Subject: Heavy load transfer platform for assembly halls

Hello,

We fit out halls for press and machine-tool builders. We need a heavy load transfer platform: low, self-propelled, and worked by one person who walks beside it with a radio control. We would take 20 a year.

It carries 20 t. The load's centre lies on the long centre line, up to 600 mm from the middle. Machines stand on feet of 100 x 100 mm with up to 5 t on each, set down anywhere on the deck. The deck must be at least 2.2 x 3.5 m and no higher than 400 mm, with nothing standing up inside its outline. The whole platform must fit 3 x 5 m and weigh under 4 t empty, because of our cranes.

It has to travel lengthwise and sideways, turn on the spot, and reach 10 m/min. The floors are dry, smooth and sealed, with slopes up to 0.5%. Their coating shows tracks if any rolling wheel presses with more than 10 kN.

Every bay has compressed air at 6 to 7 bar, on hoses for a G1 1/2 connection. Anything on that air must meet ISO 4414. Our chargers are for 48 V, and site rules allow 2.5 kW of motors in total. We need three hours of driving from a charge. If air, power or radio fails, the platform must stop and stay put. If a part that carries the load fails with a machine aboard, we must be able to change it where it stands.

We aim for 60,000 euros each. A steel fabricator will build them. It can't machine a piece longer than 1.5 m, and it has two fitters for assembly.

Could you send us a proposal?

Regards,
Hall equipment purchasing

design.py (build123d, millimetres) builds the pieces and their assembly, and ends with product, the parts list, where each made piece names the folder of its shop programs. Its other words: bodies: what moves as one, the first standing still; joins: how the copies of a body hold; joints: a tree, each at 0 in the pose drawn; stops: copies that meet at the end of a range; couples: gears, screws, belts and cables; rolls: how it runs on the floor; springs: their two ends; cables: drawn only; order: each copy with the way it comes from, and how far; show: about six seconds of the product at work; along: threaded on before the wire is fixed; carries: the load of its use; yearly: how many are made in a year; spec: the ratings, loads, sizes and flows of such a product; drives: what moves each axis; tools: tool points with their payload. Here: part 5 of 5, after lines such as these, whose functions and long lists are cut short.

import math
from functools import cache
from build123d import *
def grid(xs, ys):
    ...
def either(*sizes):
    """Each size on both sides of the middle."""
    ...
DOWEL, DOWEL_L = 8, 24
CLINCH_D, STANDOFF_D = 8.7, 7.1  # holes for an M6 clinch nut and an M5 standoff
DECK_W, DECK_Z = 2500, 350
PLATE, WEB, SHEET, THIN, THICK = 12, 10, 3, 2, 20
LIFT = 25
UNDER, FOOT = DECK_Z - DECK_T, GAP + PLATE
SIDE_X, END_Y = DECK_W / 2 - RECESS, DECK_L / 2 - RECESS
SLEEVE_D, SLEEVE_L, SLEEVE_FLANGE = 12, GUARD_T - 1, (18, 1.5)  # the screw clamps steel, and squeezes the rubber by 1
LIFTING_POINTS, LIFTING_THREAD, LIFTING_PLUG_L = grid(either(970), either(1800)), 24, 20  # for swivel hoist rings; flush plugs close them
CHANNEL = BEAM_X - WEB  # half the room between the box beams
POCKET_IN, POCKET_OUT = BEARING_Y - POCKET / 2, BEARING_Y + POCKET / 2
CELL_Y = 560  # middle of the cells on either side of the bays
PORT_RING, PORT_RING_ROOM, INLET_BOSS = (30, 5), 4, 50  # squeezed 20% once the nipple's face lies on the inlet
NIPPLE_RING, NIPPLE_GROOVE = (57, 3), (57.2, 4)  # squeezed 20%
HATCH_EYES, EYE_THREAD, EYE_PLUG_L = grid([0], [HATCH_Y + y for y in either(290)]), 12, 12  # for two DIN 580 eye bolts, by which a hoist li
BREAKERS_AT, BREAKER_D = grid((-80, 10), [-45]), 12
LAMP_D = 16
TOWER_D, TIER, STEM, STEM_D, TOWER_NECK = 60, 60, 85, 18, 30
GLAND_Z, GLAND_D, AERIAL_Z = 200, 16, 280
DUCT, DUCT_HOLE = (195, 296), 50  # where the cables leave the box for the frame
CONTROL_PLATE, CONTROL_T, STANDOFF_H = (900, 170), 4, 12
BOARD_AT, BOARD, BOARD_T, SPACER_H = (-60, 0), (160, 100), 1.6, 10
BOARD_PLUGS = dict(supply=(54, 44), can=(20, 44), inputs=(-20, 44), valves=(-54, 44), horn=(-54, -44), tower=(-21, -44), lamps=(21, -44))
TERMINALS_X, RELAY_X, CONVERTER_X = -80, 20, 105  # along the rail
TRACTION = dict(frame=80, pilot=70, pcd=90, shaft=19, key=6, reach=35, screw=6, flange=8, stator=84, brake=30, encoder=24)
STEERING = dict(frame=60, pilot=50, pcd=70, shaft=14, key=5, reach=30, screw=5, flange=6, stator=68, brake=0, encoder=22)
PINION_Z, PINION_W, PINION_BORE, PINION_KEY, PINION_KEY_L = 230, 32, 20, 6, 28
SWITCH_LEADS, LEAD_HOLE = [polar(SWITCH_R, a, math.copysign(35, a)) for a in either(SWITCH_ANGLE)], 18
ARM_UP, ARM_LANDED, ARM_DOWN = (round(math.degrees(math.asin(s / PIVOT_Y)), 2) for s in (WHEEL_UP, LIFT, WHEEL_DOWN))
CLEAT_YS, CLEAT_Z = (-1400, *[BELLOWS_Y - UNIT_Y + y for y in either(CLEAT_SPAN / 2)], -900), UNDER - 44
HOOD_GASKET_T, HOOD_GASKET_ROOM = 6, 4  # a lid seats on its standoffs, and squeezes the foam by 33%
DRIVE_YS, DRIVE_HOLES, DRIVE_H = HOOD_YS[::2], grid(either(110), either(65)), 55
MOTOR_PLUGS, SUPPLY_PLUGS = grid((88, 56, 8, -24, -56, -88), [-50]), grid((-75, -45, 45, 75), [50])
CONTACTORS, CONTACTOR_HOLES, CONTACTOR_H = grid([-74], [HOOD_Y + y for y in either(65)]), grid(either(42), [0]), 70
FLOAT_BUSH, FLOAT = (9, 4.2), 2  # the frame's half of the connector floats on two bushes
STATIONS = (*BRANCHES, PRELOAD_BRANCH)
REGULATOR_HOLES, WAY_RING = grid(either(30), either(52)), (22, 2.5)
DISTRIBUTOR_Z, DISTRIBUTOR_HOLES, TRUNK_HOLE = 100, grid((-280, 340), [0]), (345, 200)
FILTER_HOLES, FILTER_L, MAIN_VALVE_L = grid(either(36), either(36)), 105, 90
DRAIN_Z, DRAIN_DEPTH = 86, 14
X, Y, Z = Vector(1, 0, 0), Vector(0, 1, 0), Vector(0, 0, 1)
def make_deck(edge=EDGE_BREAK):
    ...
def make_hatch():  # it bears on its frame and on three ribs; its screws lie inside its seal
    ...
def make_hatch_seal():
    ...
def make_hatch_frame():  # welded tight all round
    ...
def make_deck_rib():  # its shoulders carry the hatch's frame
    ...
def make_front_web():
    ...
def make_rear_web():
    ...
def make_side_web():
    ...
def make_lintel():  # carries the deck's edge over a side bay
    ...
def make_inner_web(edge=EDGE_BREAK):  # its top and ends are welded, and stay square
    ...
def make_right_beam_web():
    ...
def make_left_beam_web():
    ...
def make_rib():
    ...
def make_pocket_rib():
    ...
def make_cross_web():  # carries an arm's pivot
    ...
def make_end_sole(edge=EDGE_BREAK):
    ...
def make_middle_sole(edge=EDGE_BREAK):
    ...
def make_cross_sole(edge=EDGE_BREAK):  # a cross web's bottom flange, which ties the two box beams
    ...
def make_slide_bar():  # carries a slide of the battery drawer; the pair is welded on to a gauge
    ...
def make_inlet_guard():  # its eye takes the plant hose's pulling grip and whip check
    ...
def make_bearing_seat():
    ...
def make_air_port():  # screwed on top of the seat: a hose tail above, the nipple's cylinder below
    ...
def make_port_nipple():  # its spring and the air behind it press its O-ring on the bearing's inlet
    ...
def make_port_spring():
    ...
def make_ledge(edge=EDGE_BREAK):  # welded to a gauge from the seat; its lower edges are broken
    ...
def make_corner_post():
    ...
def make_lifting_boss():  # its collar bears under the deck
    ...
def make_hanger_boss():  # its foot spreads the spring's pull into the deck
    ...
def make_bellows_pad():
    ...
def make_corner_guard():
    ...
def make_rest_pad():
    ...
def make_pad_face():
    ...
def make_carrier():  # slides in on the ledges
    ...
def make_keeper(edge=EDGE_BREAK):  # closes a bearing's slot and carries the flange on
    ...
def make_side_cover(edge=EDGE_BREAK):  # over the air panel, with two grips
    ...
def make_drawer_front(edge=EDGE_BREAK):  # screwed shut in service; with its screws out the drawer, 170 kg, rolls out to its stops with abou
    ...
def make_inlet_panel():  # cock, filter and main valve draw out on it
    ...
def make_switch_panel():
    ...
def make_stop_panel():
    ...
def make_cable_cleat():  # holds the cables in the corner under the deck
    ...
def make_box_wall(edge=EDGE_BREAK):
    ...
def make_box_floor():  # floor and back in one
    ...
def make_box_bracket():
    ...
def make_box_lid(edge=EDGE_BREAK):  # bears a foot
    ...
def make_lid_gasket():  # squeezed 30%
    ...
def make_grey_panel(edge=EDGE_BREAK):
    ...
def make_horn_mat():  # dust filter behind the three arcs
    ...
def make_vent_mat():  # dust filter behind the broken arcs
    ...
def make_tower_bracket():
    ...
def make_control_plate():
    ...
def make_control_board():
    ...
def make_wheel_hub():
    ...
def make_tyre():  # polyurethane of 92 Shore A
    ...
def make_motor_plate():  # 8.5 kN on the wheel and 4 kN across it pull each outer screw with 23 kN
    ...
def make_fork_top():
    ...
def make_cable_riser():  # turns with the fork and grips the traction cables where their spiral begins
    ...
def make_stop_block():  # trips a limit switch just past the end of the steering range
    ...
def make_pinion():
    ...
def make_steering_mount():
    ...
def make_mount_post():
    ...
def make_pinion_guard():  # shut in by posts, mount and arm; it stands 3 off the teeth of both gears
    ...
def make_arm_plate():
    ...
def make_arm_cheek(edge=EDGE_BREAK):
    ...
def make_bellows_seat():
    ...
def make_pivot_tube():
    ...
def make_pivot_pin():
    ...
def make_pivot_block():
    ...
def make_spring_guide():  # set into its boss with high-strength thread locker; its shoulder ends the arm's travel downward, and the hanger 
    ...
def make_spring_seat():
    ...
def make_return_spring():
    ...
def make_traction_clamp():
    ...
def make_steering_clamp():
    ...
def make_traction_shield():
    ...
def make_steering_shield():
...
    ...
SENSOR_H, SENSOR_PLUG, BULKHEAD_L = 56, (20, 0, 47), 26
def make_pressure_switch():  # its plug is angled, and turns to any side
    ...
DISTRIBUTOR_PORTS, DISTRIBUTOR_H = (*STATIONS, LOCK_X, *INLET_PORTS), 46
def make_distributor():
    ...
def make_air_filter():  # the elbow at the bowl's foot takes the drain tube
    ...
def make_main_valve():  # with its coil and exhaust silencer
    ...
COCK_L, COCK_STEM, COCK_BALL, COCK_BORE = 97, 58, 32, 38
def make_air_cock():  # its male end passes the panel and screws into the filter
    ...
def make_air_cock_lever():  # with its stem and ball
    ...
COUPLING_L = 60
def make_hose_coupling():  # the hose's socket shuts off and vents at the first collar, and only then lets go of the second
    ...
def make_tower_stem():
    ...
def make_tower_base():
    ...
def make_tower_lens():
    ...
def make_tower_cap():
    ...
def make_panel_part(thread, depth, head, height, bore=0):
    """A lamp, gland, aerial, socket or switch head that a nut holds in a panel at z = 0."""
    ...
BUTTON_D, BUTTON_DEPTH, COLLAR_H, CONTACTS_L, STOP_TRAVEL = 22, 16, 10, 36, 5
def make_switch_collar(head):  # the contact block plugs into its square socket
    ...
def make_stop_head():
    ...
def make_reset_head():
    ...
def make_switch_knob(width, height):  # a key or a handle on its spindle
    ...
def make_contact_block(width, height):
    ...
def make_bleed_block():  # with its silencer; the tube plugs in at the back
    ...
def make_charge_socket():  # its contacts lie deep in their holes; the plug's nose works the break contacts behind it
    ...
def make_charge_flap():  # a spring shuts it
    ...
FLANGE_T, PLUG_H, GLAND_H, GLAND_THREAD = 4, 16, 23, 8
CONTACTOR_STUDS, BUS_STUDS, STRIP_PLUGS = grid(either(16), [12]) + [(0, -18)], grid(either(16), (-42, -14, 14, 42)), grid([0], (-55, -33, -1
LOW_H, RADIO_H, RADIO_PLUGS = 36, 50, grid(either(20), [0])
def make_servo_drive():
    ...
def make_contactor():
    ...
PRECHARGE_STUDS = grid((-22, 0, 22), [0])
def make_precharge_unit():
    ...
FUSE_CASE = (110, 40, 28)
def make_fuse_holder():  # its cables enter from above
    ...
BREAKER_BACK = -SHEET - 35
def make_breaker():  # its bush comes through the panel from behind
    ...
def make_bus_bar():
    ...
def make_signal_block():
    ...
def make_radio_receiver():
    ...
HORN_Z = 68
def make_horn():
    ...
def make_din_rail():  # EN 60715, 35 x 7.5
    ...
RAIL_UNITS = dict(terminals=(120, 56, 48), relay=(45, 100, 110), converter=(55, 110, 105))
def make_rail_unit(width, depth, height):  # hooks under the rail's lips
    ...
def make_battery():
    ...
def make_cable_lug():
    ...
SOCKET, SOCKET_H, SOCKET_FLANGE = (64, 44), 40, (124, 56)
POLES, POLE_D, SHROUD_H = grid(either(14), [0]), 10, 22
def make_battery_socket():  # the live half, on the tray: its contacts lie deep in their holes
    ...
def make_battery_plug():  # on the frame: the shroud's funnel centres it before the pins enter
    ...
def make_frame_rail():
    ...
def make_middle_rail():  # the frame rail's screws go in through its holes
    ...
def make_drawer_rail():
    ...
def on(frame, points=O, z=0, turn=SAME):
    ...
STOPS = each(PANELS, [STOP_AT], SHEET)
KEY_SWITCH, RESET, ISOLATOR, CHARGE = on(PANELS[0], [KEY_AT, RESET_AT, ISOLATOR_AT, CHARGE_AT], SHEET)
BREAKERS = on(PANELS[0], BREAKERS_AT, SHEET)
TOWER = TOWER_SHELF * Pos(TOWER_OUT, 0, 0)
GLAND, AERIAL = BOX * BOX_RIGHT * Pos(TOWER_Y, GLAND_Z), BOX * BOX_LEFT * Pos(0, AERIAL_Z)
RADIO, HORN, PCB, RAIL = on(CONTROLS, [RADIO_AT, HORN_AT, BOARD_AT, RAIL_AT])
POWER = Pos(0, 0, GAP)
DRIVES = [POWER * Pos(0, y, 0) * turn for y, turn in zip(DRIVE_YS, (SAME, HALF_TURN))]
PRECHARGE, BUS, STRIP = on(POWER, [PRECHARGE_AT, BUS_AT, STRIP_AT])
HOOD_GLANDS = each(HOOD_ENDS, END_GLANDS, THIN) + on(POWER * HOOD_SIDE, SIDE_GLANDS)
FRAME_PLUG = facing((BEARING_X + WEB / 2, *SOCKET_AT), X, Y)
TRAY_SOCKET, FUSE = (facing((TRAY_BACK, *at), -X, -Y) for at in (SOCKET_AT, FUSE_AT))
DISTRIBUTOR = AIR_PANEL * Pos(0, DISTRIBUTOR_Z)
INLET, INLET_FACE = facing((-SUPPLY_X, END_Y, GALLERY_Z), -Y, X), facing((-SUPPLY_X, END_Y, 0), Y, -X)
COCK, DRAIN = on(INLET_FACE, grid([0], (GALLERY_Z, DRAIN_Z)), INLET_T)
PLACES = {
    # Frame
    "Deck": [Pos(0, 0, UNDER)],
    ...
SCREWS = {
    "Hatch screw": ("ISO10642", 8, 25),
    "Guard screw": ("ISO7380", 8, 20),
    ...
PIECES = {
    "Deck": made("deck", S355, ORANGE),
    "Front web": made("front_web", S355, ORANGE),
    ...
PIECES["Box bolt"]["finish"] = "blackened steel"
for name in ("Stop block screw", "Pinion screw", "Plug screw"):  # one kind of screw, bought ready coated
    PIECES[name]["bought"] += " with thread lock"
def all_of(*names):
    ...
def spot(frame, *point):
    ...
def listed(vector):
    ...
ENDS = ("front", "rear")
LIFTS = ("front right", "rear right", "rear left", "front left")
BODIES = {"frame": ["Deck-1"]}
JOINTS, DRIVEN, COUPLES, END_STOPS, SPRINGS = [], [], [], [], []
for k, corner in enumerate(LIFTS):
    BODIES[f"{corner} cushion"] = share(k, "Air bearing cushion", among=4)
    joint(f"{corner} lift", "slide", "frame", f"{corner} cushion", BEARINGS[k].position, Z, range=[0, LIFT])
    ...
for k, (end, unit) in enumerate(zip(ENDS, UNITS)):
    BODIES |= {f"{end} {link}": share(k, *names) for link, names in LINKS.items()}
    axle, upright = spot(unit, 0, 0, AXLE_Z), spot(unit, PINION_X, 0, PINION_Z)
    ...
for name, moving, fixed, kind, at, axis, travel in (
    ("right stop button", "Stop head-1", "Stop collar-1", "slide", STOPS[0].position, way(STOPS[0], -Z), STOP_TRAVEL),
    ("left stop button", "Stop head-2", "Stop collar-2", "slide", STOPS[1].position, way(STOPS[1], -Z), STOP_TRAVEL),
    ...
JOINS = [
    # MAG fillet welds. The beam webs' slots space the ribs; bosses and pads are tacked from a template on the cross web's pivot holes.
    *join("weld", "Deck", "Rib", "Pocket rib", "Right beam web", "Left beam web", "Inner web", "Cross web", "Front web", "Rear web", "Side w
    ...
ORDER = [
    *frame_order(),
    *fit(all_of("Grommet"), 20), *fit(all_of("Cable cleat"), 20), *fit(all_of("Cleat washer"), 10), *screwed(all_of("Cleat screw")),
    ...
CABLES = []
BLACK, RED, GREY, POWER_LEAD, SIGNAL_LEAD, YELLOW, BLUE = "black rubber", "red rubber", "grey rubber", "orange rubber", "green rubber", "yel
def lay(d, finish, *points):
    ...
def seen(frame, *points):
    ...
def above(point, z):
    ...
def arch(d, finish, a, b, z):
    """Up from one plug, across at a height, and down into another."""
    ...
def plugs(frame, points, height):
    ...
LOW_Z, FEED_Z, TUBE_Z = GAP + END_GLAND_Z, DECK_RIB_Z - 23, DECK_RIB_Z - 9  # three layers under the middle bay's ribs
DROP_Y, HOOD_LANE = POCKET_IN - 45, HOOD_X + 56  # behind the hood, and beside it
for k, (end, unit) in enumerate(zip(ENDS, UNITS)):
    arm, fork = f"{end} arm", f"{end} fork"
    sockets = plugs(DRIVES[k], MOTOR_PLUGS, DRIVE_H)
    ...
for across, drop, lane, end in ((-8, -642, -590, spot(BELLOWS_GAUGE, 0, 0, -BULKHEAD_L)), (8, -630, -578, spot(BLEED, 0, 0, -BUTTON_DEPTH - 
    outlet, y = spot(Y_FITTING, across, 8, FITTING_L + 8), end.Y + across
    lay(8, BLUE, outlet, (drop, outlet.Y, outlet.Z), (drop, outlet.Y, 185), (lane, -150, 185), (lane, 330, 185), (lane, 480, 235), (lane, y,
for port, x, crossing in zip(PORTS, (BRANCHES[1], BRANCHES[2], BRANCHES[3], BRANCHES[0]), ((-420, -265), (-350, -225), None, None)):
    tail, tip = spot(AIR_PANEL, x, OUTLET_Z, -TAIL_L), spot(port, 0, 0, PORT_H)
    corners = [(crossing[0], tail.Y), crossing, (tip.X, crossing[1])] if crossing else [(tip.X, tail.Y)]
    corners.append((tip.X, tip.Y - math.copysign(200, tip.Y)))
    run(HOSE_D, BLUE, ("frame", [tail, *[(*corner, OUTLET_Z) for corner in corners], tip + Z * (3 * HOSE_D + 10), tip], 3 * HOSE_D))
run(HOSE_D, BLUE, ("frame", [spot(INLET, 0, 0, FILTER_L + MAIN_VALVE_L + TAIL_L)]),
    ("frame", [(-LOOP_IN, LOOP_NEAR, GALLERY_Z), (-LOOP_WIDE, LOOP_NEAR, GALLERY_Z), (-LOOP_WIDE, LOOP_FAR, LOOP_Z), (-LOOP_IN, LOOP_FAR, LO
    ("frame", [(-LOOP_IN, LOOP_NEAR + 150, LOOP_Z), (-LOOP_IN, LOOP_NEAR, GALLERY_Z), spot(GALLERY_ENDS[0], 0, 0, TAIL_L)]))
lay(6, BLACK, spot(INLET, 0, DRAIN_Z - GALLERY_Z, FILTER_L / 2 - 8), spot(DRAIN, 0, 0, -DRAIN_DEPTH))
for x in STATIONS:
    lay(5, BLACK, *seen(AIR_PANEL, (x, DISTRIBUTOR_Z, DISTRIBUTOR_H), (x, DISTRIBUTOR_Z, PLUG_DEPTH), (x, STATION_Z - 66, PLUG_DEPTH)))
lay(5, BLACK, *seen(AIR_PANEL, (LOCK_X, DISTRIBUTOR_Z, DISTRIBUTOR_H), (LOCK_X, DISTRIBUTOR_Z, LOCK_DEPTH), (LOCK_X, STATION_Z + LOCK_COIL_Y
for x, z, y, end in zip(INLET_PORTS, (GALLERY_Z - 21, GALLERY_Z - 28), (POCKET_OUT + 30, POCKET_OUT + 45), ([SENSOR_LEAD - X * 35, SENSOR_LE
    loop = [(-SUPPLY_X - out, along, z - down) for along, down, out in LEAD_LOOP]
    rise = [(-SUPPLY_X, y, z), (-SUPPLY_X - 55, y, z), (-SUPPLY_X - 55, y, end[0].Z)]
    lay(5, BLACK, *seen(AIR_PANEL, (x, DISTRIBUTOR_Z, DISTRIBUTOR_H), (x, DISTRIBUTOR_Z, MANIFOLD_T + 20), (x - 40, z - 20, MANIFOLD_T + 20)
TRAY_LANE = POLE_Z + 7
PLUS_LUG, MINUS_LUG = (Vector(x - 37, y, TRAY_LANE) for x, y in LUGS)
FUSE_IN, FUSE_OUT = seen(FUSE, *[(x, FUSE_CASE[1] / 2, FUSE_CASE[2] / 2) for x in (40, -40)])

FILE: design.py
TRAY_PLUS, TRAY_MINUS = seen(TRAY_SOCKET, *[(x, SOCKET[1] / 2, FUSE_CASE[2] / 2) for x, _ in POLES[::-1]])
for finish, points in ((RED, [PLUS_LUG, (FUSE_IN.X, PLUS_LUG.Y, TRAY_LANE), above(FUSE_IN, TRAY_LANE), FUSE_IN]),
                       (RED, [FUSE_OUT, above(FUSE_OUT, TRAY_LANE), above(TRAY_PLUS, TRAY_LANE), TRAY_PLUS]),
                       (BLACK, [MINUS_LUG, above(TRAY_MINUS, TRAY_LANE), TRAY_MINUS])):
    lay(9, finish, *points)
PLUS, MINUS, CHARGING = seen(FRAME_PLUG, (-14, 0, 0), (14, 0, 0), (14, -11, 0))
SWITCHED, FED, CONTROL_TAP, CHARGE_TAP = seen(ISOLATOR, *[(x, y, -BUTTON_DEPTH - CONTACTS_L) for x, y in ((-20, 0), (20, 0), (-26, -17), (-14, -17))])
(CONTROL_PLUS, CONTROL_FEED, CONTROL_MINUS), (CHARGE_PLUS, CHARGE_FEED, CHARGE_MINUS) = (seen(at, *[(0, y, BREAKER_BACK) for y in (11, 0, -11)]) for at in BREAKERS)
FIRST, SECOND = (plugs(at, CONTACTOR_STUDS, CONTACTOR_H) for at in on(POWER, CONTACTORS))
BUS_PLUS, BUS_MINUS = plugs(BUS, BUS_STUDS[:4], LOW_H), plugs(BUS, BUS_STUDS[4:], LOW_H)
SIGNALS, BRIDGE = plugs(STRIP, STRIP_PLUGS, LOW_H), plugs(PRECHARGE, PRECHARGE_STUDS, LOW_H)
lay(10, RED, PLUS, (560, PLUS.Y, PLUS.Z), (560, FED.Y, PLUS.Z), (900, FED.Y, PLUS.Z), (1020, FED.Y, FED.Z), FED)
PLUS_GLAND, MINUS_GLAND, TRUNK_GLAND = (at.position for at in HOOD_GLANDS[-3:])
lay(10, RED, SWITCHED, (900, SWITCHED.Y, SWITCHED.Z), (600, SWITCHED.Y, PLUS_GLAND.Z), (410, SWITCHED.Y, PLUS_GLAND.Z), (410, PLUS_GLAND.Y, PLUS_GLAND.Z), above(FIRST[1], PLUS_GLAND.Z), FIRST[1])
lay(10, BLACK, MINUS, (520, MINUS.Y, MINUS.Z), (300, MINUS_GLAND.Y, MINUS_GLAND.Z), above(BUS_MINUS[2], MINUS_GLAND.Z), BUS_MINUS[2])
lay(5, BLACK, CHARGING, (590, CHARGING.Y, CHARGING.Z), (590, 0, 185), (590, -CELL_Y, 185), (900, -CELL_Y, 185), (1050, CHARGE_MINUS.Y + 4, CHARGE_MINUS.Z), CHARGE_MINUS + Y * 4)
for d, finish, a, b, x in ((6, GREY, spot(CHARGE, 0, 0, -BUTTON_DEPTH - CONTACTS_L), CHARGE_FEED, 1128), (5, RED, CHARGE_PLUS, CHARGE_TAP, 1115), (4, RED, CONTROL_TAP, CONTROL_PLUS, 1115), (4, BLACK, CHARGE_MINUS - Y * 4, CONTROL_MINUS, 1112)):
    lay(d, finish, a, (x, a.Y, a.Z), (x, b.Y, b.Z), b)
arch(10, RED, FIRST[0], SECOND[0], 190)
arch(10, RED, SECOND[1], BUS_PLUS[2], FEED_Z)
arch(3, RED, SECOND[0], BRIDGE[0], 158)
arch(3, RED, SECOND[1], BRIDGE[2], 158)
for drive, plus, minus, signal, order in zip(DRIVES, BUS_PLUS[::3], BUS_MINUS[::3], SIGNALS[1::4], ((2, 3, 1), (1, 0, 2))):
    sockets = plugs(drive, [SUPPLY_PLUGS[n] for n in order], DRIVE_H)
    arch(7, RED, plus, sockets[0], 160)
    arch(7, BLACK, minus, sockets[1], 160)
    arch(6, GREY, signal, sockets[2], 152)
arch(4, GREY, SIGNALS[2], FIRST[2], 163)
arch(4, GREY, SIGNALS[3], BRIDGE[1], 150)
arch(4, GREY, BRIDGE[1], SECOND[2], 154)

# End box
TERMINAL_TOP = RAIL_UNITS["terminals"][2]
FIELD, INNER = ([spot(RAIL, TERMINALS_X + 15 * n - 52, y, TERMINAL_TOP) for n in range(8)] for y in (12, -12))
RELAY, CONVERTER = ([spot(RAIL, x, y, RAIL_UNITS[name][2]) for y in (-30, 0, 30)] for x, name in ((RELAY_X, "relay"), (CONVERTER_X, "converter")))
WIRED = {name: seen(PCB, *[(x, y + math.copysign(out, y), SPACER_H + BOARD_T + 5) for out in (5, 27)]) for name, (x, y) in BOARD_PLUGS.items()}  # a terminal's mouth, and the bend before it
RADIO_LEAD, AERIAL_LEAD = plugs(RADIO, RADIO_PLUGS[::-1], RADIO_H)
for terminal, socket, z in ((INNER[6], CONVERTER[0], 215), (FIELD[6], CONVERTER[2], 215)):
    arch(3.5, RED, terminal + Y * 4, socket + Y * 4, z)
    arch(3.5, BLACK, terminal - Y * 4, socket - Y * 4, z)
arch(6, YELLOW, INNER[7], RELAY[0], 198)
arch(6, YELLOW, FIELD[7], RELAY[2], 198)
arch(7, GREY, INNER[5], RELAY[1], 235)  # its instant and delayed contacts
for n, name in enumerate(("supply", "can", "inputs", "valves")):
    lay(5, (RED, GREY, GREY, GREY)[n], *WIRED[name], above(WIRED[name][1], 140 + 9 * n), above(INNER[n], 140 + 9 * n), INNER[n])
arch(6, GREY, RADIO_LEAD, INNER[4], 215)
lay(4, BLACK, AERIAL_LEAD, above(AERIAL_LEAD, AERIAL_Z), spot(AERIAL, 0, 0, -12))
HORN_LEAD = spot(HORN, 0, 0, HORN_Z + 34)
lay(4, BLACK, *WIRED["horn"], above(WIRED["horn"][1], 200), above(HORN_LEAD, 200), HORN_LEAD)
for n, lamp in enumerate(PLACES["Pilot lamp"]):
    back, lead = spot(lamp, 0, 0, -26), [p + X * (5 * n) for p in WIRED["lamps"]]
    lay(3, BLACK, *lead, above(lead[1], back.Z - 6 * n), (back.X, back.Y + 22, back.Z - 6 * n), back)
STEM_END, WALL_IN = spot(TOWER, 0, 0, -16), spot(GLAND, 0, 0, -35)
lay(6, BLACK, STEM_END, above(STEM_END, GLAND_Z), WALL_IN, (WALL_IN.X - 30, WALL_IN.Y - 40, 235), above(WIRED["tower"][1], 235), *WIRED["tower"][::-1])


def duct(n):
    """From a terminal of the box, through its back and the front web, along the channel's corner and through the cross web."""
    a, b = grid(either(1), either(1))[n]
    x, z = DUCT[0] + 7 * a, DUCT[1] + 7 * b
    corner = (CHANNEL - 13 + 6.5 * a, UNDER - 19 + 5.5 * b)
    lane = FIELD[n].Y + 10 * (1 + a)
    return [FIELD[n], FIELD[n] + Z * 50, (FIELD[n].X, lane, z), (x, lane, z), (x, 40 - END_Y, z),
            (corner[0], 200 - END_Y, corner[1]), (corner[0], CLEAT_YS[-1] + 30, corner[1]), (x, -POCKET_IN - 30, z), (x, 45 - POCKET_IN, z)]


TRUNK_PORT = spot(DISTRIBUTOR, STATIONS[-1] - 45, 0, DISTRIBUTOR_H)
STOP_LEADS = [[spot(at, x, 0, -BUTTON_DEPTH - CONTACTS_L) for x in either(8)] for at in STOPS]
KEY_LEAD, RESET_LEAD, RESET_TAP = (spot(at, 0, y, -BUTTON_DEPTH - CONTACTS_L) for at, y in ((KEY_SWITCH, 0), (RESET, 0), (STOPS[0], -12)))
lay(10, GREY, *duct(0), (185, -480, LOW_Z), (HOOD_LANE, -300, TRUNK_GLAND.Z), (HOOD_LANE, TRUNK_GLAND.Y, TRUNK_GLAND.Z), (SIGNALS[0].X, TRUNK_GLAND.Y, TRUNK_GLAND.Z), above(SIGNALS[0], TRUNK_GLAND.Z), SIGNALS[0])
lay(10, GREY, *duct(1), (208, -470, FEED_Z), (208, -370, FEED_Z), (208, -300, 265), (-250, -300, 265), (-380, -TRUNK_HOLE[0], TRUNK_HOLE[1]), (-830, -TRUNK_HOLE[0], TRUNK_HOLE[1]),
    (-830, -TRUNK_HOLE[0], 125), (-830, TRUNK_PORT.Y - 45, 125), (-830, TRUNK_PORT.Y, TRUNK_PORT.Z), TRUNK_PORT)
lay(9, BLACK, *duct(2), (202, -CELL_Y - 30, 274), (900, -CELL_Y - 30, 274), (1000, CONTROL_FEED.Y, 260), (1060, CONTROL_FEED.Y, CONTROL_FEED.Z), CONTROL_FEED)
lay(7, YELLOW, *duct(3), (200, STOP_LEADS[0][0].Y - 12, 270), (900, STOP_LEADS[0][0].Y - 12, 270), STOP_LEADS[0][0] - X * 60, STOP_LEADS[0][0])
lay(5, YELLOW, STOP_LEADS[0][1], STOP_LEADS[0][1] - X * 30, KEY_LEAD - X * 30, KEY_LEAD)
KEY_TAP, CHARGE_LOOP = (spot(at, 0, -17, -BUTTON_DEPTH - CONTACTS_L) for at in (KEY_SWITCH, CHARGE))
lay(5, YELLOW, KEY_TAP, KEY_TAP - X * 20, CHARGE_LOOP - X * 20, CHARGE_LOOP)
lay(4, YELLOW, RESET_TAP, RESET_TAP - X * 20, RESET_LEAD - X * 20, RESET_LEAD)
LOOP_OUT = spot(STOPS[0], 8, 12, -BUTTON_DEPTH - CONTACTS_L)
lay(7, YELLOW, LOOP_OUT, LOOP_OUT - X * 80, (900, -515, 215), (370, -515, 215), (370, -215, 220), (-370, -215, 220), (-370, -120, 190), (-370, 515, 205), (-900, 515, 220), STOP_LEADS[1][1] + X * 60, STOP_LEADS[1][1])

PAYLOAD_KG = 20000
LANDED = {f"{corner} lift": LIFT for corner in LIFTS} | {f"{end} preload": ARM_LANDED for end in ENDS}
PARKED = {f"{end} preload": ARM_UP for end in ENDS}


def steered(angle):
    return {f"{end} steering": angle for end in ENDS}


if __name__ == "__main__":
    assembly = Compound(children=[
        *[at * make_deck() for at in PLACES["Deck"]],  # Deck
        *[at * make_front_web() for at in PLACES["Front web"]],  # Front web
        *[at * make_rear_web() for at in PLACES["Rear web"]],  # Rear web
        *[at * make_side_web() for at in PLACES["Side web"]],  # Side web
        *[at * make_lintel() for at in PLACES["Lintel"]],  # Lintel
        *[at * make_inner_web() for at in PLACES["Inner web"]],  # Inner web
        *[at * make_right_beam_web() for at in PLACES["Right beam web"]],  # Right beam web
        *[at * make_left_beam_web() for at in PLACES["Left beam web"]],  # Left beam web
        *[at * make_rib() for at in PLACES["Rib"]],  # Rib
        *[at * make_pocket_rib() for at in PLACES["Pocket rib"]],  # Pocket rib
        *[at * make_cross_web() for at in PLACES["Cross web"]],  # Cross web
        *[at * make_deck_rib() for at in PLACES["Deck rib"]],  # Deck rib
        *[at * make_hatch_frame() for at in PLACES["Hatch frame"]],  # Hatch frame
        *[at * make_end_sole() for at in PLACES["End sole"]],  # End sole
        *[at * make_middle_sole() for at in PLACES["Middle sole"]],  # Middle sole
        *[at * make_cross_sole() for at in PLACES["Cross sole"]],  # Cross sole
        *[at * make_slide_bar() for at in PLACES["Slide bar"]],  # Slide bar
        *[at * make_bearing_seat() for at in PLACES["Bearing seat"]],  # Bearing seat
        *[at * make_ledge() for at in PLACES["Ledge"]],  # Ledge
        *[at * make_corner_post() for at in PLACES["Corner post"]],  # Corner post
        *[at * make_lifting_boss() for at in PLACES["Lifting boss"]],  # Lifting boss
        *[at * make_inlet_guard() for at in PLACES["Inlet guard"]],  # Inlet guard
        *[at * make_hanger_boss() for at in PLACES["Hanger boss"]],  # Hanger boss
        *[at * make_bellows_pad() for at in PLACES["Bellows pad"]],  # Bellows pad
        *[at * make_hatch() for at in PLACES["Hatch"]],  # Hatch
        *[at * make_hatch_seal() for at in PLACES["Hatch seal"]],  # Hatch seal
        *[at * make_screw(*SCREWS["Hatch screw"]) for at in PLACES["Hatch screw"]],  # Hatch screw
        *[at * make_screw("ISO4026", EYE_THREAD, EYE_PLUG_L) for at in PLACES["Hatch plug"]],  # Hatch plug
        *[at * make_screw("ISO4026", LIFTING_THREAD, LIFTING_PLUG_L) for at in PLACES["Lifting plug"]],  # Lifting plug
        *[at * make_corner_guard() for at in PLACES["Corner guard"]],  # Corner guard
        *[at * make_flanged_spacer(8.4, SLEEVE_D, SLEEVE_L) for at in PLACES["Guard sleeve"]],  # Guard sleeve
        *[at * make_screw(*SCREWS["Guard screw"]) for at in PLACES["Guard screw"]],  # Guard screw
        *[at * make_reflector() for at in PLACES["Reflector"]],  # Reflector
        *[at * make_rest_pad() for at in PLACES["Rest pad"]],  # Rest pad
        *[at * make_pad_face() for at in PLACES["Pad face"]],  # Pad face
        *[at * make_screw(*SCREWS["Pad screw"]) for at in PLACES["Pad screw"]],  # Pad screw
        *[at * make_grommet(WEB) for at in PLACES["Grommet"]],  # Grommet
        *[at * make_cable_cleat() for at in PLACES["Cable cleat"]],  # Cable cleat
        *[at * make_sleeve(6.4, 18, 1.6) for at in PLACES["Cleat washer"]],  # Cleat washer
        *[at * make_screw(*SCREWS["Cleat screw"]) for at in PLACES["Cleat screw"]],  # Cleat screw
        *[at * make_carrier() for at in PLACES["Carrier"]],  # Carrier
        *[at * make_air_bearing_back() for at in PLACES["Air bearing back"]],  # Air bearing back
        *[at * make_air_bearing_root() for at in PLACES["Air bearing root"]],  # Air bearing root
        *[at * make_air_bearing_cushion() for at in PLACES["Air bearing cushion"]],  # Air bearing cushion
        *[at * make_screw(*SCREWS["Element screw"]) for at in PLACES["Element screw"]],  # Element screw
        *[at * make_air_port() for at in PLACES["Air port"]],  # Air port
        *[at * make_screw(*SCREWS["Port screw"]) for at in PLACES["Port screw"]],  # Port screw
        *[at * make_port_nipple() for at in PLACES["Port nipple"]],  # Port nipple
        *[at * make_port_spring() for at in PLACES["Port spring"]],  # Port spring
        *[at * make_o_ring(*NIPPLE_RING) for at in PLACES["Nipple seal"]],  # Nipple seal
        *[at * make_o_ring(*PORT_RING) for at in PLACES["Port seal"]],  # Port seal
        *[at * make_keeper() for at in PLACES["Keeper"]],  # Keeper
        *[at * make_screw(*SCREWS["Keeper screw"]) for at in PLACES["Keeper screw"]],  # Keeper screw
        *[at * make_screw(*SCREWS["Tongue screw"]) for at in PLACES["Tongue screw"]],  # Tongue screw
        *[at * make_bow_handle() for at in PLACES["Keeper handle"]],  # Keeper handle
        *[at * make_screw(*SCREWS["Keeper handle screw"]) for at in PLACES["Keeper handle screw"]],  # Keeper handle screw
        *[at * make_wheel_hub() for at in PLACES["Wheel hub"]],  # Wheel hub
        *[at * make_tyre() for at in PLACES["Tyre"]],  # Tyre
        *[at * make_diamond_pin() for at in PLACES["Hub dowel"]],  # Hub dowel
        *[at * make_screw(*SCREWS["Hub screw"]) for at in PLACES["Hub screw"]],  # Hub screw

        *[at * make_wheel_reducer_output() for at in PLACES["Wheel reducer output"]],  # Wheel reducer output
        *[at * make_wheel_reducer_input() for at in PLACES["Wheel reducer input"]],  # Wheel reducer input
        *[at * make_traction_rotor() for at in PLACES["Traction rotor"]],  # Traction rotor
        *[at * make_key(TRACTION["key"]) for at in PLACES["Traction key"]],  # Traction key
        *[at * make_wheel_reducer_case() for at in PLACES["Wheel reducer case"]],  # Wheel reducer case
        *[at * make_traction_stator() for at in PLACES["Traction stator"]],  # Traction stator
        *[at * make_traction_brake() for at in PLACES["Traction brake"]],  # Traction brake
        *[at * make_traction_encoder() for at in PLACES["Traction encoder"]],  # Traction encoder
        *[at * make_screw(*SCREWS["Traction screw"]) for at in PLACES["Traction screw"]],  # Traction screw
        *[at * make_motor_plate() for at in PLACES["Motor plate"]],  # Motor plate
        *[at * make_screw(*SCREWS["Reducer screw"]) for at in PLACES["Reducer screw"]],  # Reducer screw
        *[at * make_fork_top() for at in PLACES["Fork top"]],  # Fork top
        *[at * make_sleeve(0, DOWEL, DOWEL_L) for at in PLACES["Fork dowel"]],  # Fork dowel
        *[at * make_diamond_pin() for at in PLACES["Fork diamond pin"]],  # Fork diamond pin
        *[at * make_screw(*SCREWS["Fork screw"]) for at in PLACES["Fork screw"]],  # Fork screw
        *[at * make_stop_block() for at in PLACES["Stop block"]],  # Stop block
        *[at * make_screw(*SCREWS["Stop block screw"]) for at in PLACES["Stop block screw"]],  # Stop block screw
        *[at * make_slewing_gear_ring() for at in PLACES["Slewing gear ring"]],  # Slewing gear ring
        *[at * make_screw(*SCREWS["Gear ring screw"]) for at in PLACES["Gear ring screw"]],  # Gear ring screw
        *[at * make_cable_riser() for at in PLACES["Cable riser"]],  # Cable riser
        *[at * make_screw(*SCREWS["Riser screw"]) for at in PLACES["Riser screw"]],  # Riser screw
        *[at * make_pinion() for at in PLACES["Pinion"]],  # Pinion
        *[at * make_key(PINION_KEY, PINION_KEY_L) for at in PLACES["Pinion key"]],  # Pinion key
        *[at * make_sleeve(6.4, 25, 1.5) for at in PLACES["Pinion washer"]],  # Pinion washer
        *[at * make_screw(*SCREWS["Pinion screw"]) for at in PLACES["Pinion screw"]],  # Pinion screw
        *[at * make_steering_reducer_output() for at in PLACES["Steering reducer output"]],  # Steering reducer output
        *[at * make_steering_reducer_input() for at in PLACES["Steering reducer input"]],  # Steering reducer input
        *[at * make_steering_rotor() for at in PLACES["Steering rotor"]],  # Steering rotor
        *[at * make_key(STEERING["key"]) for at in PLACES["Steering key"]],  # Steering key
        *[at * make_steering_reducer_case() for at in PLACES["Steering reducer case"]],  # Steering reducer case
        *[at * make_steering_stator() for at in PLACES["Steering stator"]],  # Steering stator
        *[at * make_steering_encoder() for at in PLACES["Steering encoder"]],  # Steering encoder
        *[at * make_screw(*SCREWS["Steering screw"]) for at in PLACES["Steering screw"]],  # Steering screw
        *[at * make_steering_mount() for at in PLACES["Steering mount"]],  # Steering mount
        *[at * make_screw(*SCREWS["Mount screw"]) for at in PLACES["Mount screw"]],  # Mount screw
        *[at * make_mount_post() for at in PLACES["Mount post"]],  # Mount post
        *[at * make_screw(*SCREWS["Post screw"]) for at in PLACES["Post screw"]],  # Post screw
        *[at * make_slewing_inner_ring() for at in PLACES["Slewing inner ring"]],  # Slewing inner ring
        *[at * make_sleeve(0, DOWEL, DOWEL_L) for at in PLACES["Ring dowel"]],  # Ring dowel
        *[at * make_diamond_pin() for at in PLACES["Ring diamond pin"]],  # Ring diamond pin
        *[at * make_screw(*SCREWS["Inner ring screw"]) for at in PLACES["Inner ring screw"]],  # Inner ring screw
        *[at * make_arm_plate() for at in PLACES["Arm plate"]],  # Arm plate
        *[at * make_arm_cheek() for at in PLACES["Arm cheek"]],  # Arm cheek
        *[at * make_bellows_seat() for at in PLACES["Bellows seat"]],  # Bellows seat
        *[at * make_pivot_tube() for at in PLACES["Pivot tube"]],  # Pivot tube
        *[at * make_pivot_bush() for at in PLACES["Pivot bush"]],  # Pivot bush
        *[at * make_limit_switch() for at in PLACES["Limit switch"]],  # Limit switch
        *[at * make_screw(*SCREWS["Switch screw"]) for at in PLACES["Switch screw"]],  # Switch screw
        *[at * make_steering_clamp() for at in PLACES["Steering clamp"]],  # Steering clamp
        *[at * make_traction_clamp() for at in PLACES["Traction clamp"]],  # Traction clamp
        *[at * make_sleeve(15, LEAD_HOLE + 0.04, THICK) for at in PLACES["Lead bush"]],  # Lead bush
        *[at * make_pinion_guard() for at in PLACES["Pinion guard"]],  # Pinion guard
        *[at * make_steering_shield() for at in PLACES["Steering shield"]],  # Steering shield
        *[at * make_traction_shield() for at in PLACES["Traction shield"]],  # Traction shield
        *[at * make_screw(*SCREWS["Clamp screw"]) for at in PLACES["Clamp screw"]],  # Clamp screw
        *[at * make_cable_fence() for at in PLACES["Cable fence"]],  # Cable fence
        *[at * make_screw(*SCREWS["Fence screw"]) for at in PLACES["Fence screw"]],  # Fence screw
        *[at * make_bellows_piston() for at in PLACES["Bellows piston"]],  # Bellows piston
        *[at * make_screw(*SCREWS["Bellows screw"]) for at in PLACES["Bellows screw"]],  # Bellows screw
        *[at * make_push_in_fitting() for at in PLACES["Bellows fitting"]],  # Bellows fitting
        *[at * make_bellows() for at in PLACES["Bellows"]],  # Bellows
        *[at * make_pivot_pin() for at in PLACES["Pivot pin"]],  # Pivot pin
        *[at * make_pivot_block() for at in PLACES["Pivot block"]],  # Pivot block
        *[at * make_screw(*SCREWS["Pin set screw"]) for at in PLACES["Pin set screw"]],  # Pin set screw
        *[at * make_screw(*SCREWS["Block bolt"]) for at in PLACES["Block bolt"]],  # Block bolt
        *[at * make_spring_guide() for at in PLACES["Spring guide"]],  # Spring guide
        *[at * make_spring_seat() for at in PLACES["Spring seat"]],  # Spring seat
        *[at * make_return_spring() for at in PLACES["Return spring"]],  # Return spring
        *[at * make_screw(*SCREWS["Hanger bolt"]) for at in PLACES["Hanger bolt"]],  # Hanger bolt
        *[at * make_manifold() for at in PLACES["Manifold"]],  # Manifold
        *[at * make_screw(*SCREWS["Manifold screw"]) for at in PLACES["Manifold screw"]],  # Manifold screw
        *[at * make_o_ring(*WAY_RING) for at in PLACES["Regulator seal"]],  # Regulator seal
        *[at * make_relief_valve() for at in PLACES["Relief valve"]],  # Relief valve
        *[at * make_lock_valve() for at in PLACES["Lock valve"]],  # Lock valve
        *[at * make_regulator() for at in PLACES["Regulator"]],  # Regulator
        *[at * make_regulator() for at in PLACES["Preload regulator"]],  # Preload regulator
        *[at * make_screw(*SCREWS["Regulator screw"]) for at in PLACES["Regulator screw"]],  # Regulator screw
        *[at * make_gauge() for at in PLACES["Gauge"]],  # Gauge
        *[at * make_pressure_switch() for at in PLACES["Pressure switch"]],  # Pressure switch
        *[at * make_hose_tail() for at in PLACES["Hose tail"]],  # Hose tail
        *[at * make_hose_end() for at in PLACES["Hose end"]],  # Hose end
        *[at * make_hose_clip() for at in PLACES["Hose clip"]],  # Hose clip
        *[at * make_gallery_plug() for at in PLACES["Gallery plug"]],  # Gallery plug
        *[at * make_y_fitting() for at in PLACES["Y fitting"]],  # Y fitting
        *[at * make_distributor() for at in PLACES["Distributor"]],  # Distributor
        *[at * make_screw(*SCREWS["Distributor screw"]) for at in PLACES["Distributor screw"]],  # Distributor screw
        *[at * make_air_filter() for at in PLACES["Air filter"]],  # Air filter
        *[at * make_inlet_panel() for at in PLACES["Inlet panel"]],  # Inlet panel
        *[at * make_screw(*SCREWS["Inlet screw"]) for at in PLACES["Inlet screw"]],  # Inlet screw
        *[at * make_screw(*SCREWS["Filter screw"]) for at in PLACES["Filter screw"]],  # Filter screw
        *[at * make_main_valve() for at in PLACES["Main valve"]],  # Main valve
        *[at * make_air_cock() for at in PLACES["Air cock"]],  # Air cock
        *[at * make_air_cock_lever() for at in PLACES["Air cock lever"]],  # Air cock lever
        *[at * make_hose_coupling() for at in PLACES["Hose coupling"]],  # Hose coupling
        *[at * make_panel_part(GLAND_D, DRAIN_DEPTH, 20, 22) for at in PLACES["Drain valve"]],  # Drain valve
        *[at * make_nut(GLAND_D, 20, 4) for at in PLACES["Drain nut"]],  # Drain nut
        *[at * make_side_cover() for at in PLACES["Side cover"]],  # Side cover
        *[at * make_screw(*SCREWS["Cover screw"]) for at in PLACES["Cover screw"]],  # Cover screw
        *[at * make_switch_panel() for at in PLACES["Switch panel"]],  # Switch panel
        *[at * make_stop_panel() for at in PLACES["Stop panel"]],  # Stop panel
        *[at * make_screw(*SCREWS["Panel screw"]) for at in PLACES["Panel screw"]],  # Panel screw
        *[at * make_switch_collar(30) for at in PLACES["Stop collar"]],  # Stop collar
        *[at * make_stop_head() for at in PLACES["Stop head"]],  # Stop head
        *[at * make_contact_block(30, 40) for at in PLACES["Stop contacts"]],  # Stop contacts
        *[at * make_switch_collar(30) for at in PLACES["Key switch collar"]],  # Key switch collar
        *[at * make_switch_knob(22, 26) for at in PLACES["Key switch lock"]],  # Key switch lock
        *[at * make_contact_block(30, 40) for at in PLACES["Key switch contacts"]],  # Key switch contacts
        *[at * make_switch_collar(30) for at in PLACES["Reset collar"]],  # Reset collar
        *[at * make_reset_head() for at in PLACES["Reset head"]],  # Reset head
        *[at * make_contact_block(30, 40) for at in PLACES["Reset contacts"]],  # Reset contacts
        *[at * make_switch_collar(62) for at in PLACES["Isolator collar"]],  # Isolator collar
        *[at * make_switch_knob(58, 30) for at in PLACES["Isolator handle"]],  # Isolator handle
        *[at * make_contact_block(70, 56) for at in PLACES["Isolator contacts"]],  # Isolator contacts
        *[at * make_charge_socket() for at in PLACES["Charge socket"]],  # Charge socket
        *[at * make_charge_flap() for at in PLACES["Charge flap"]],  # Charge flap
        *[at * make_contact_block(30, 40) for at in PLACES["Charge contacts"]],  # Charge contacts
        *[at * make_switch_collar(30) for at in PLACES["Bleed collar"]],  # Bleed collar
        *[at * make_switch_knob(22, 26) for at in PLACES["Bleed key"]],  # Bleed key
        *[at * make_bleed_block() for at in PLACES["Bleed block"]],  # Bleed block
        *[at * make_gauge(GLAND_D, BULKHEAD_L, 22) for at in PLACES["Bellows gauge"]],  # Bellows gauge
        *[at * make_nut(GLAND_D, 20, 4) for at in PLACES["Gauge nut"]],  # Gauge nut
        *[at * make_breaker() for at in PLACES["Control breaker"]],  # Control breaker
        *[at * make_breaker() for at in PLACES["Charge breaker"]],  # Charge breaker
        *[at * make_nut(BREAKER_D, 18, 6) for at in PLACES["Breaker nut"]],  # Breaker nut
        *[at * make_nut(BUTTON_D, 27, 6) for at in PLACES["Panel nut"]],  # Panel nut
        *[at * make_battery_tray() for at in PLACES["Battery tray"]],  # Battery tray
        *[at * make_frame_rail() for at in PLACES["Frame rail"]],  # Frame rail
        *[at * make_middle_rail() for at in PLACES["Middle rail"]],  # Middle rail
        *[at * make_drawer_rail() for at in PLACES["Drawer rail"]],  # Drawer rail
        *[at * make_screw(*SCREWS["Frame rail screw"]) for at in PLACES["Frame rail screw"]],  # Frame rail screw
        *[at * make_screw(*SCREWS["Drawer rail screw"]) for at in PLACES["Drawer rail screw"]],  # Drawer rail screw
        *[at * make_drawer_front() for at in PLACES["Drawer front"]],  # Drawer front
        *[at * make_bow_handle() for at in PLACES["Drawer handle"]],  # Drawer handle
        *[at * make_screw(*SCREWS["Drawer handle screw"]) for at in PLACES["Drawer handle screw"]],  # Drawer handle screw
        *[at * make_battery() for at in PLACES["Battery"]],  # Battery
        *[at * make_battery_buffer() for at in PLACES["Battery buffer"]],  # Battery buffer
        *[at * make_battery_strap() for at in PLACES["Battery strap"]],  # Battery strap
        *[at * make_screw(*SCREWS["Strap screw"]) for at in PLACES["Strap screw"]],  # Strap screw
        *[at * make_clinch_nut() for at in PLACES["Tray nut"]],  # Tray nut
        *[at * make_battery_link() for at in PLACES["Battery link"]],  # Battery link
        *[at * make_cable_lug() for at in PLACES["Cable lug"]],  # Cable lug
        *[at * make_pole_screw() for at in PLACES["Pole screw"]],  # Pole screw
        *[at * make_battery_plug() for at in PLACES["Battery plug"]],  # Battery plug
        *[at * make_battery_socket() for at in PLACES["Battery socket"]],  # Battery socket
        *[at * make_fuse_holder() for at in PLACES["Fuse holder"]],  # Fuse holder
        *[at * make_screw(*SCREWS["Connector screw"]) for at in PLACES["Connector screw"]],  # Connector screw
        *[at * make_flanged_spacer(6.4, *FLOAT_BUSH) for at in PLACES["Float bush"]],  # Float bush
        *[at * make_screw(*SCREWS["Plug screw"]) for at in PLACES["Plug screw"]],  # Plug screw
        *[at * make_power_plate() for at in PLACES["Power plate"]],  # Power plate
        *[at * make_screw(*SCREWS["Belly screw"]) for at in PLACES["Belly screw"]],  # Belly screw
        *[at * make_servo_drive() for at in PLACES["Servo drive"]],  # Servo drive
        *[at * make_contactor() for at in PLACES["Contactor"]],  # Contactor
        *[at * make_precharge_unit() for at in PLACES["Precharge unit"]],  # Precharge unit
        *[at * make_bus_bar() for at in PLACES["Bus bar"]],  # Bus bar
        *[at * make_signal_block() for at in PLACES["Signal block"]],  # Signal block
        *[at * make_screw(*SCREWS["Power screw"]) for at in PLACES["Power screw"]],  # Power screw
        *[at * make_power_hood() for at in PLACES["Power hood"]],  # Power hood
        *[at * make_hood_end() for at in PLACES["Hood end"]],  # Hood end
        *[at * make_sleeve(5, STANDOFF_D, THIN + HOOD_GASKET_ROOM) for at in PLACES["Hood standoff"]],  # Hood standoff
        *[at * make_panel_part(GLAND_D, GLAND_THREAD, 21, GLAND_H, 10.8) for at in PLACES["Hood gland"]],  # Hood gland
        *[at * make_nut(GLAND_D, 20, 4) for at in PLACES["Gland nut"]],  # Gland nut
        *[at * make_hood_lid() for at in PLACES["Hood lid"]],  # Hood lid
        *[at * make_hood_gasket() for at in PLACES["Hood gasket"]],  # Hood gasket
        *[at * make_screw(*SCREWS["Hood screw"]) for at in PLACES["Hood screw"]],  # Hood screw
        *[at * make_box_wall() for at in PLACES["Box wall"]],  # Box wall
        *[at * make_box_floor() for at in PLACES["Box floor"]],  # Box floor
        *[at * make_box_bracket() for at in PLACES["Box bracket"]],  # Box bracket
        *[at * make_screw(*SCREWS["Box bolt"]) for at in PLACES["Box bolt"]],  # Box bolt
        *[at * make_box_lid() for at in PLACES["Box lid"]],  # Box lid
        *[at * make_lid_gasket() for at in PLACES["Lid gasket"]],  # Lid gasket
        *[at * make_screw(*SCREWS["Lid screw"]) for at in PLACES["Lid screw"]],  # Lid screw
        *[at * make_clinch_nut() for at in PLACES["Box nut"]],  # Box nut
        *[at * make_grey_panel() for at in PLACES["Grey panel"]],  # Grey panel
        *[at * make_sleeve(0, 4, 10) for at in PLACES["Panel stud"]],  # Panel stud
        *[at * make_nut(4, 7, 3.2) for at in PLACES["Stud nut"]],  # Stud nut
        *[at * make_horn_mat() for at in PLACES["Horn mat"]],  # Horn mat
        *[at * make_vent_mat() for at in PLACES["Vent mat"]],  # Vent mat
        *[at * make_panel_part(LAMP_D, 26, 18, 4) for at in PLACES["Pilot lamp"]],  # Pilot lamp
        *[at * make_panel_part(GLAND_D, 10, 20, 20, 7) for at in PLACES["Tower gland"]],  # Tower gland
        *[at * make_panel_part(GLAND_D, 12, 46, 18) for at in PLACES["Aerial"]],  # Aerial
        *[at * make_nut(GLAND_D, 20, 4) for at in PLACES["Wall nut"]],  # Wall nut
        *[at * make_grommet(SHEET) for at in PLACES["Box grommet"]],  # Box grommet
        *[at * make_tower_bracket() for at in PLACES["Tower bracket"]],  # Tower bracket
        *[at * make_screw(*SCREWS["Tower screw"]) for at in PLACES["Tower screw"]],  # Tower screw
        *[at * make_tower_stem() for at in PLACES["Tower stem"]],  # Tower stem
        *[at * make_tower_base() for at in PLACES["Tower base"]],  # Tower base
        *[at * make_tower_lens() for at in PLACES["Green lens"]],  # Green lens
        *[at * make_tower_lens() for at in PLACES["Amber lens"]],  # Amber lens
        *[at * make_tower_lens() for at in PLACES["Red lens"]],  # Red lens
        *[at * make_tower_cap() for at in PLACES["Tower cap"]],  # Tower cap
        *[at * make_nut(STEM_D, 27, 5) for at in PLACES["Tower nut"]],  # Tower nut
        *[at * make_sleeve(5, STANDOFF_D, STANDOFF_H) for at in PLACES["Standoff"]],  # Standoff
        *[at * make_control_plate() for at in PLACES["Control plate"]],  # Control plate
        *[at * make_screw(*SCREWS["Control plate screw"]) for at in PLACES["Control plate screw"]],  # Control plate screw
        *[at * make_radio_receiver() for at in PLACES["Radio receiver"]],  # Radio receiver
        *[at * make_horn() for at in PLACES["Horn"]],  # Horn
        *[at * make_screw(*SCREWS["Control screw"]) for at in PLACES["Control screw"]],  # Control screw
        *[at * make_screw(*SCREWS["Rail screw"]) for at in PLACES["Rail screw"]],  # Rail screw
        *[at * make_board_spacer() for at in PLACES["Board spacer"]],  # Board spacer
        *[at * make_control_board() for at in PLACES["Control board"]],  # Control board
        *[at * make_screw(*SCREWS["Board screw"]) for at in PLACES["Board screw"]],  # Board screw
        *[at * make_din_rail() for at in PLACES["Din rail"]],  # Din rail
        *[at * make_rail_unit(*RAIL_UNITS["terminals"]) for at in PLACES["Terminal row"]],  # Terminal row
        *[at * make_rail_unit(*RAIL_UNITS["relay"]) for at in PLACES["Safety relay"]],  # Safety relay
        *[at * make_rail_unit(*RAIL_UNITS["converter"]) for at in PLACES["Converter"]],  # Converter
    ])

product = {
    "name": "Air-float heavy load transfer platform, 20 t",
    "yearly": 20,
    "pieces": PIECES,
    "bodies": BODIES,
    "joins": JOINS,
    "joints": JOINTS,
    "stops": END_STOPS,
    "couples": COUPLES,
    "springs": SPRINGS,
    "drives": DRIVEN,
    "rolls": {"along": [0, -1, 0], "wheels": [[f"{end} traction", tyre] for end, tyre in zip(ENDS, all_of("Tyre"))]},
    "tools": [{"on": "Deck-1", "at": [0, 0, DECK_Z], "payload_kg": PAYLOAD_KG}],
    "carries": [{"on": ["Deck-1"], "newtons": round(PAYLOAD_KG * 9.81)}],
    "cables": CABLES,
    "order": ORDER,
    "show": [
        {"move": LANDED, "seconds": 0.7},
        {"move": dict.fromkeys(LANDED, 0), "light": True, "seconds": 0.9},
        {"move": {"roll": 1200}, "seconds": 1.8},
        {"move": steered(90), "seconds": 0.9},
        {"move": steered(0), "seconds": 0.9},
        {"move": LANDED, "seconds": 0.8},
        {"move": PARKED, "seconds": 0.3},
    ],
    "spec": {"grams": 3500000, "volts": 48, "watts": 2500, "flows": [
        {"of": "air", "bar": 7, "in": listed(spot(COCK, 0, 0, COCK_L + COUPLING_L - 6)), "out": listed(spot(INLET, 0, 0, FILTER_L + MAIN_VALVE_L + TAIL_L - 5)), "open": {"air cock": 0}, "shut": {"air cock": 90}, "bore": 20},
    ]},
}
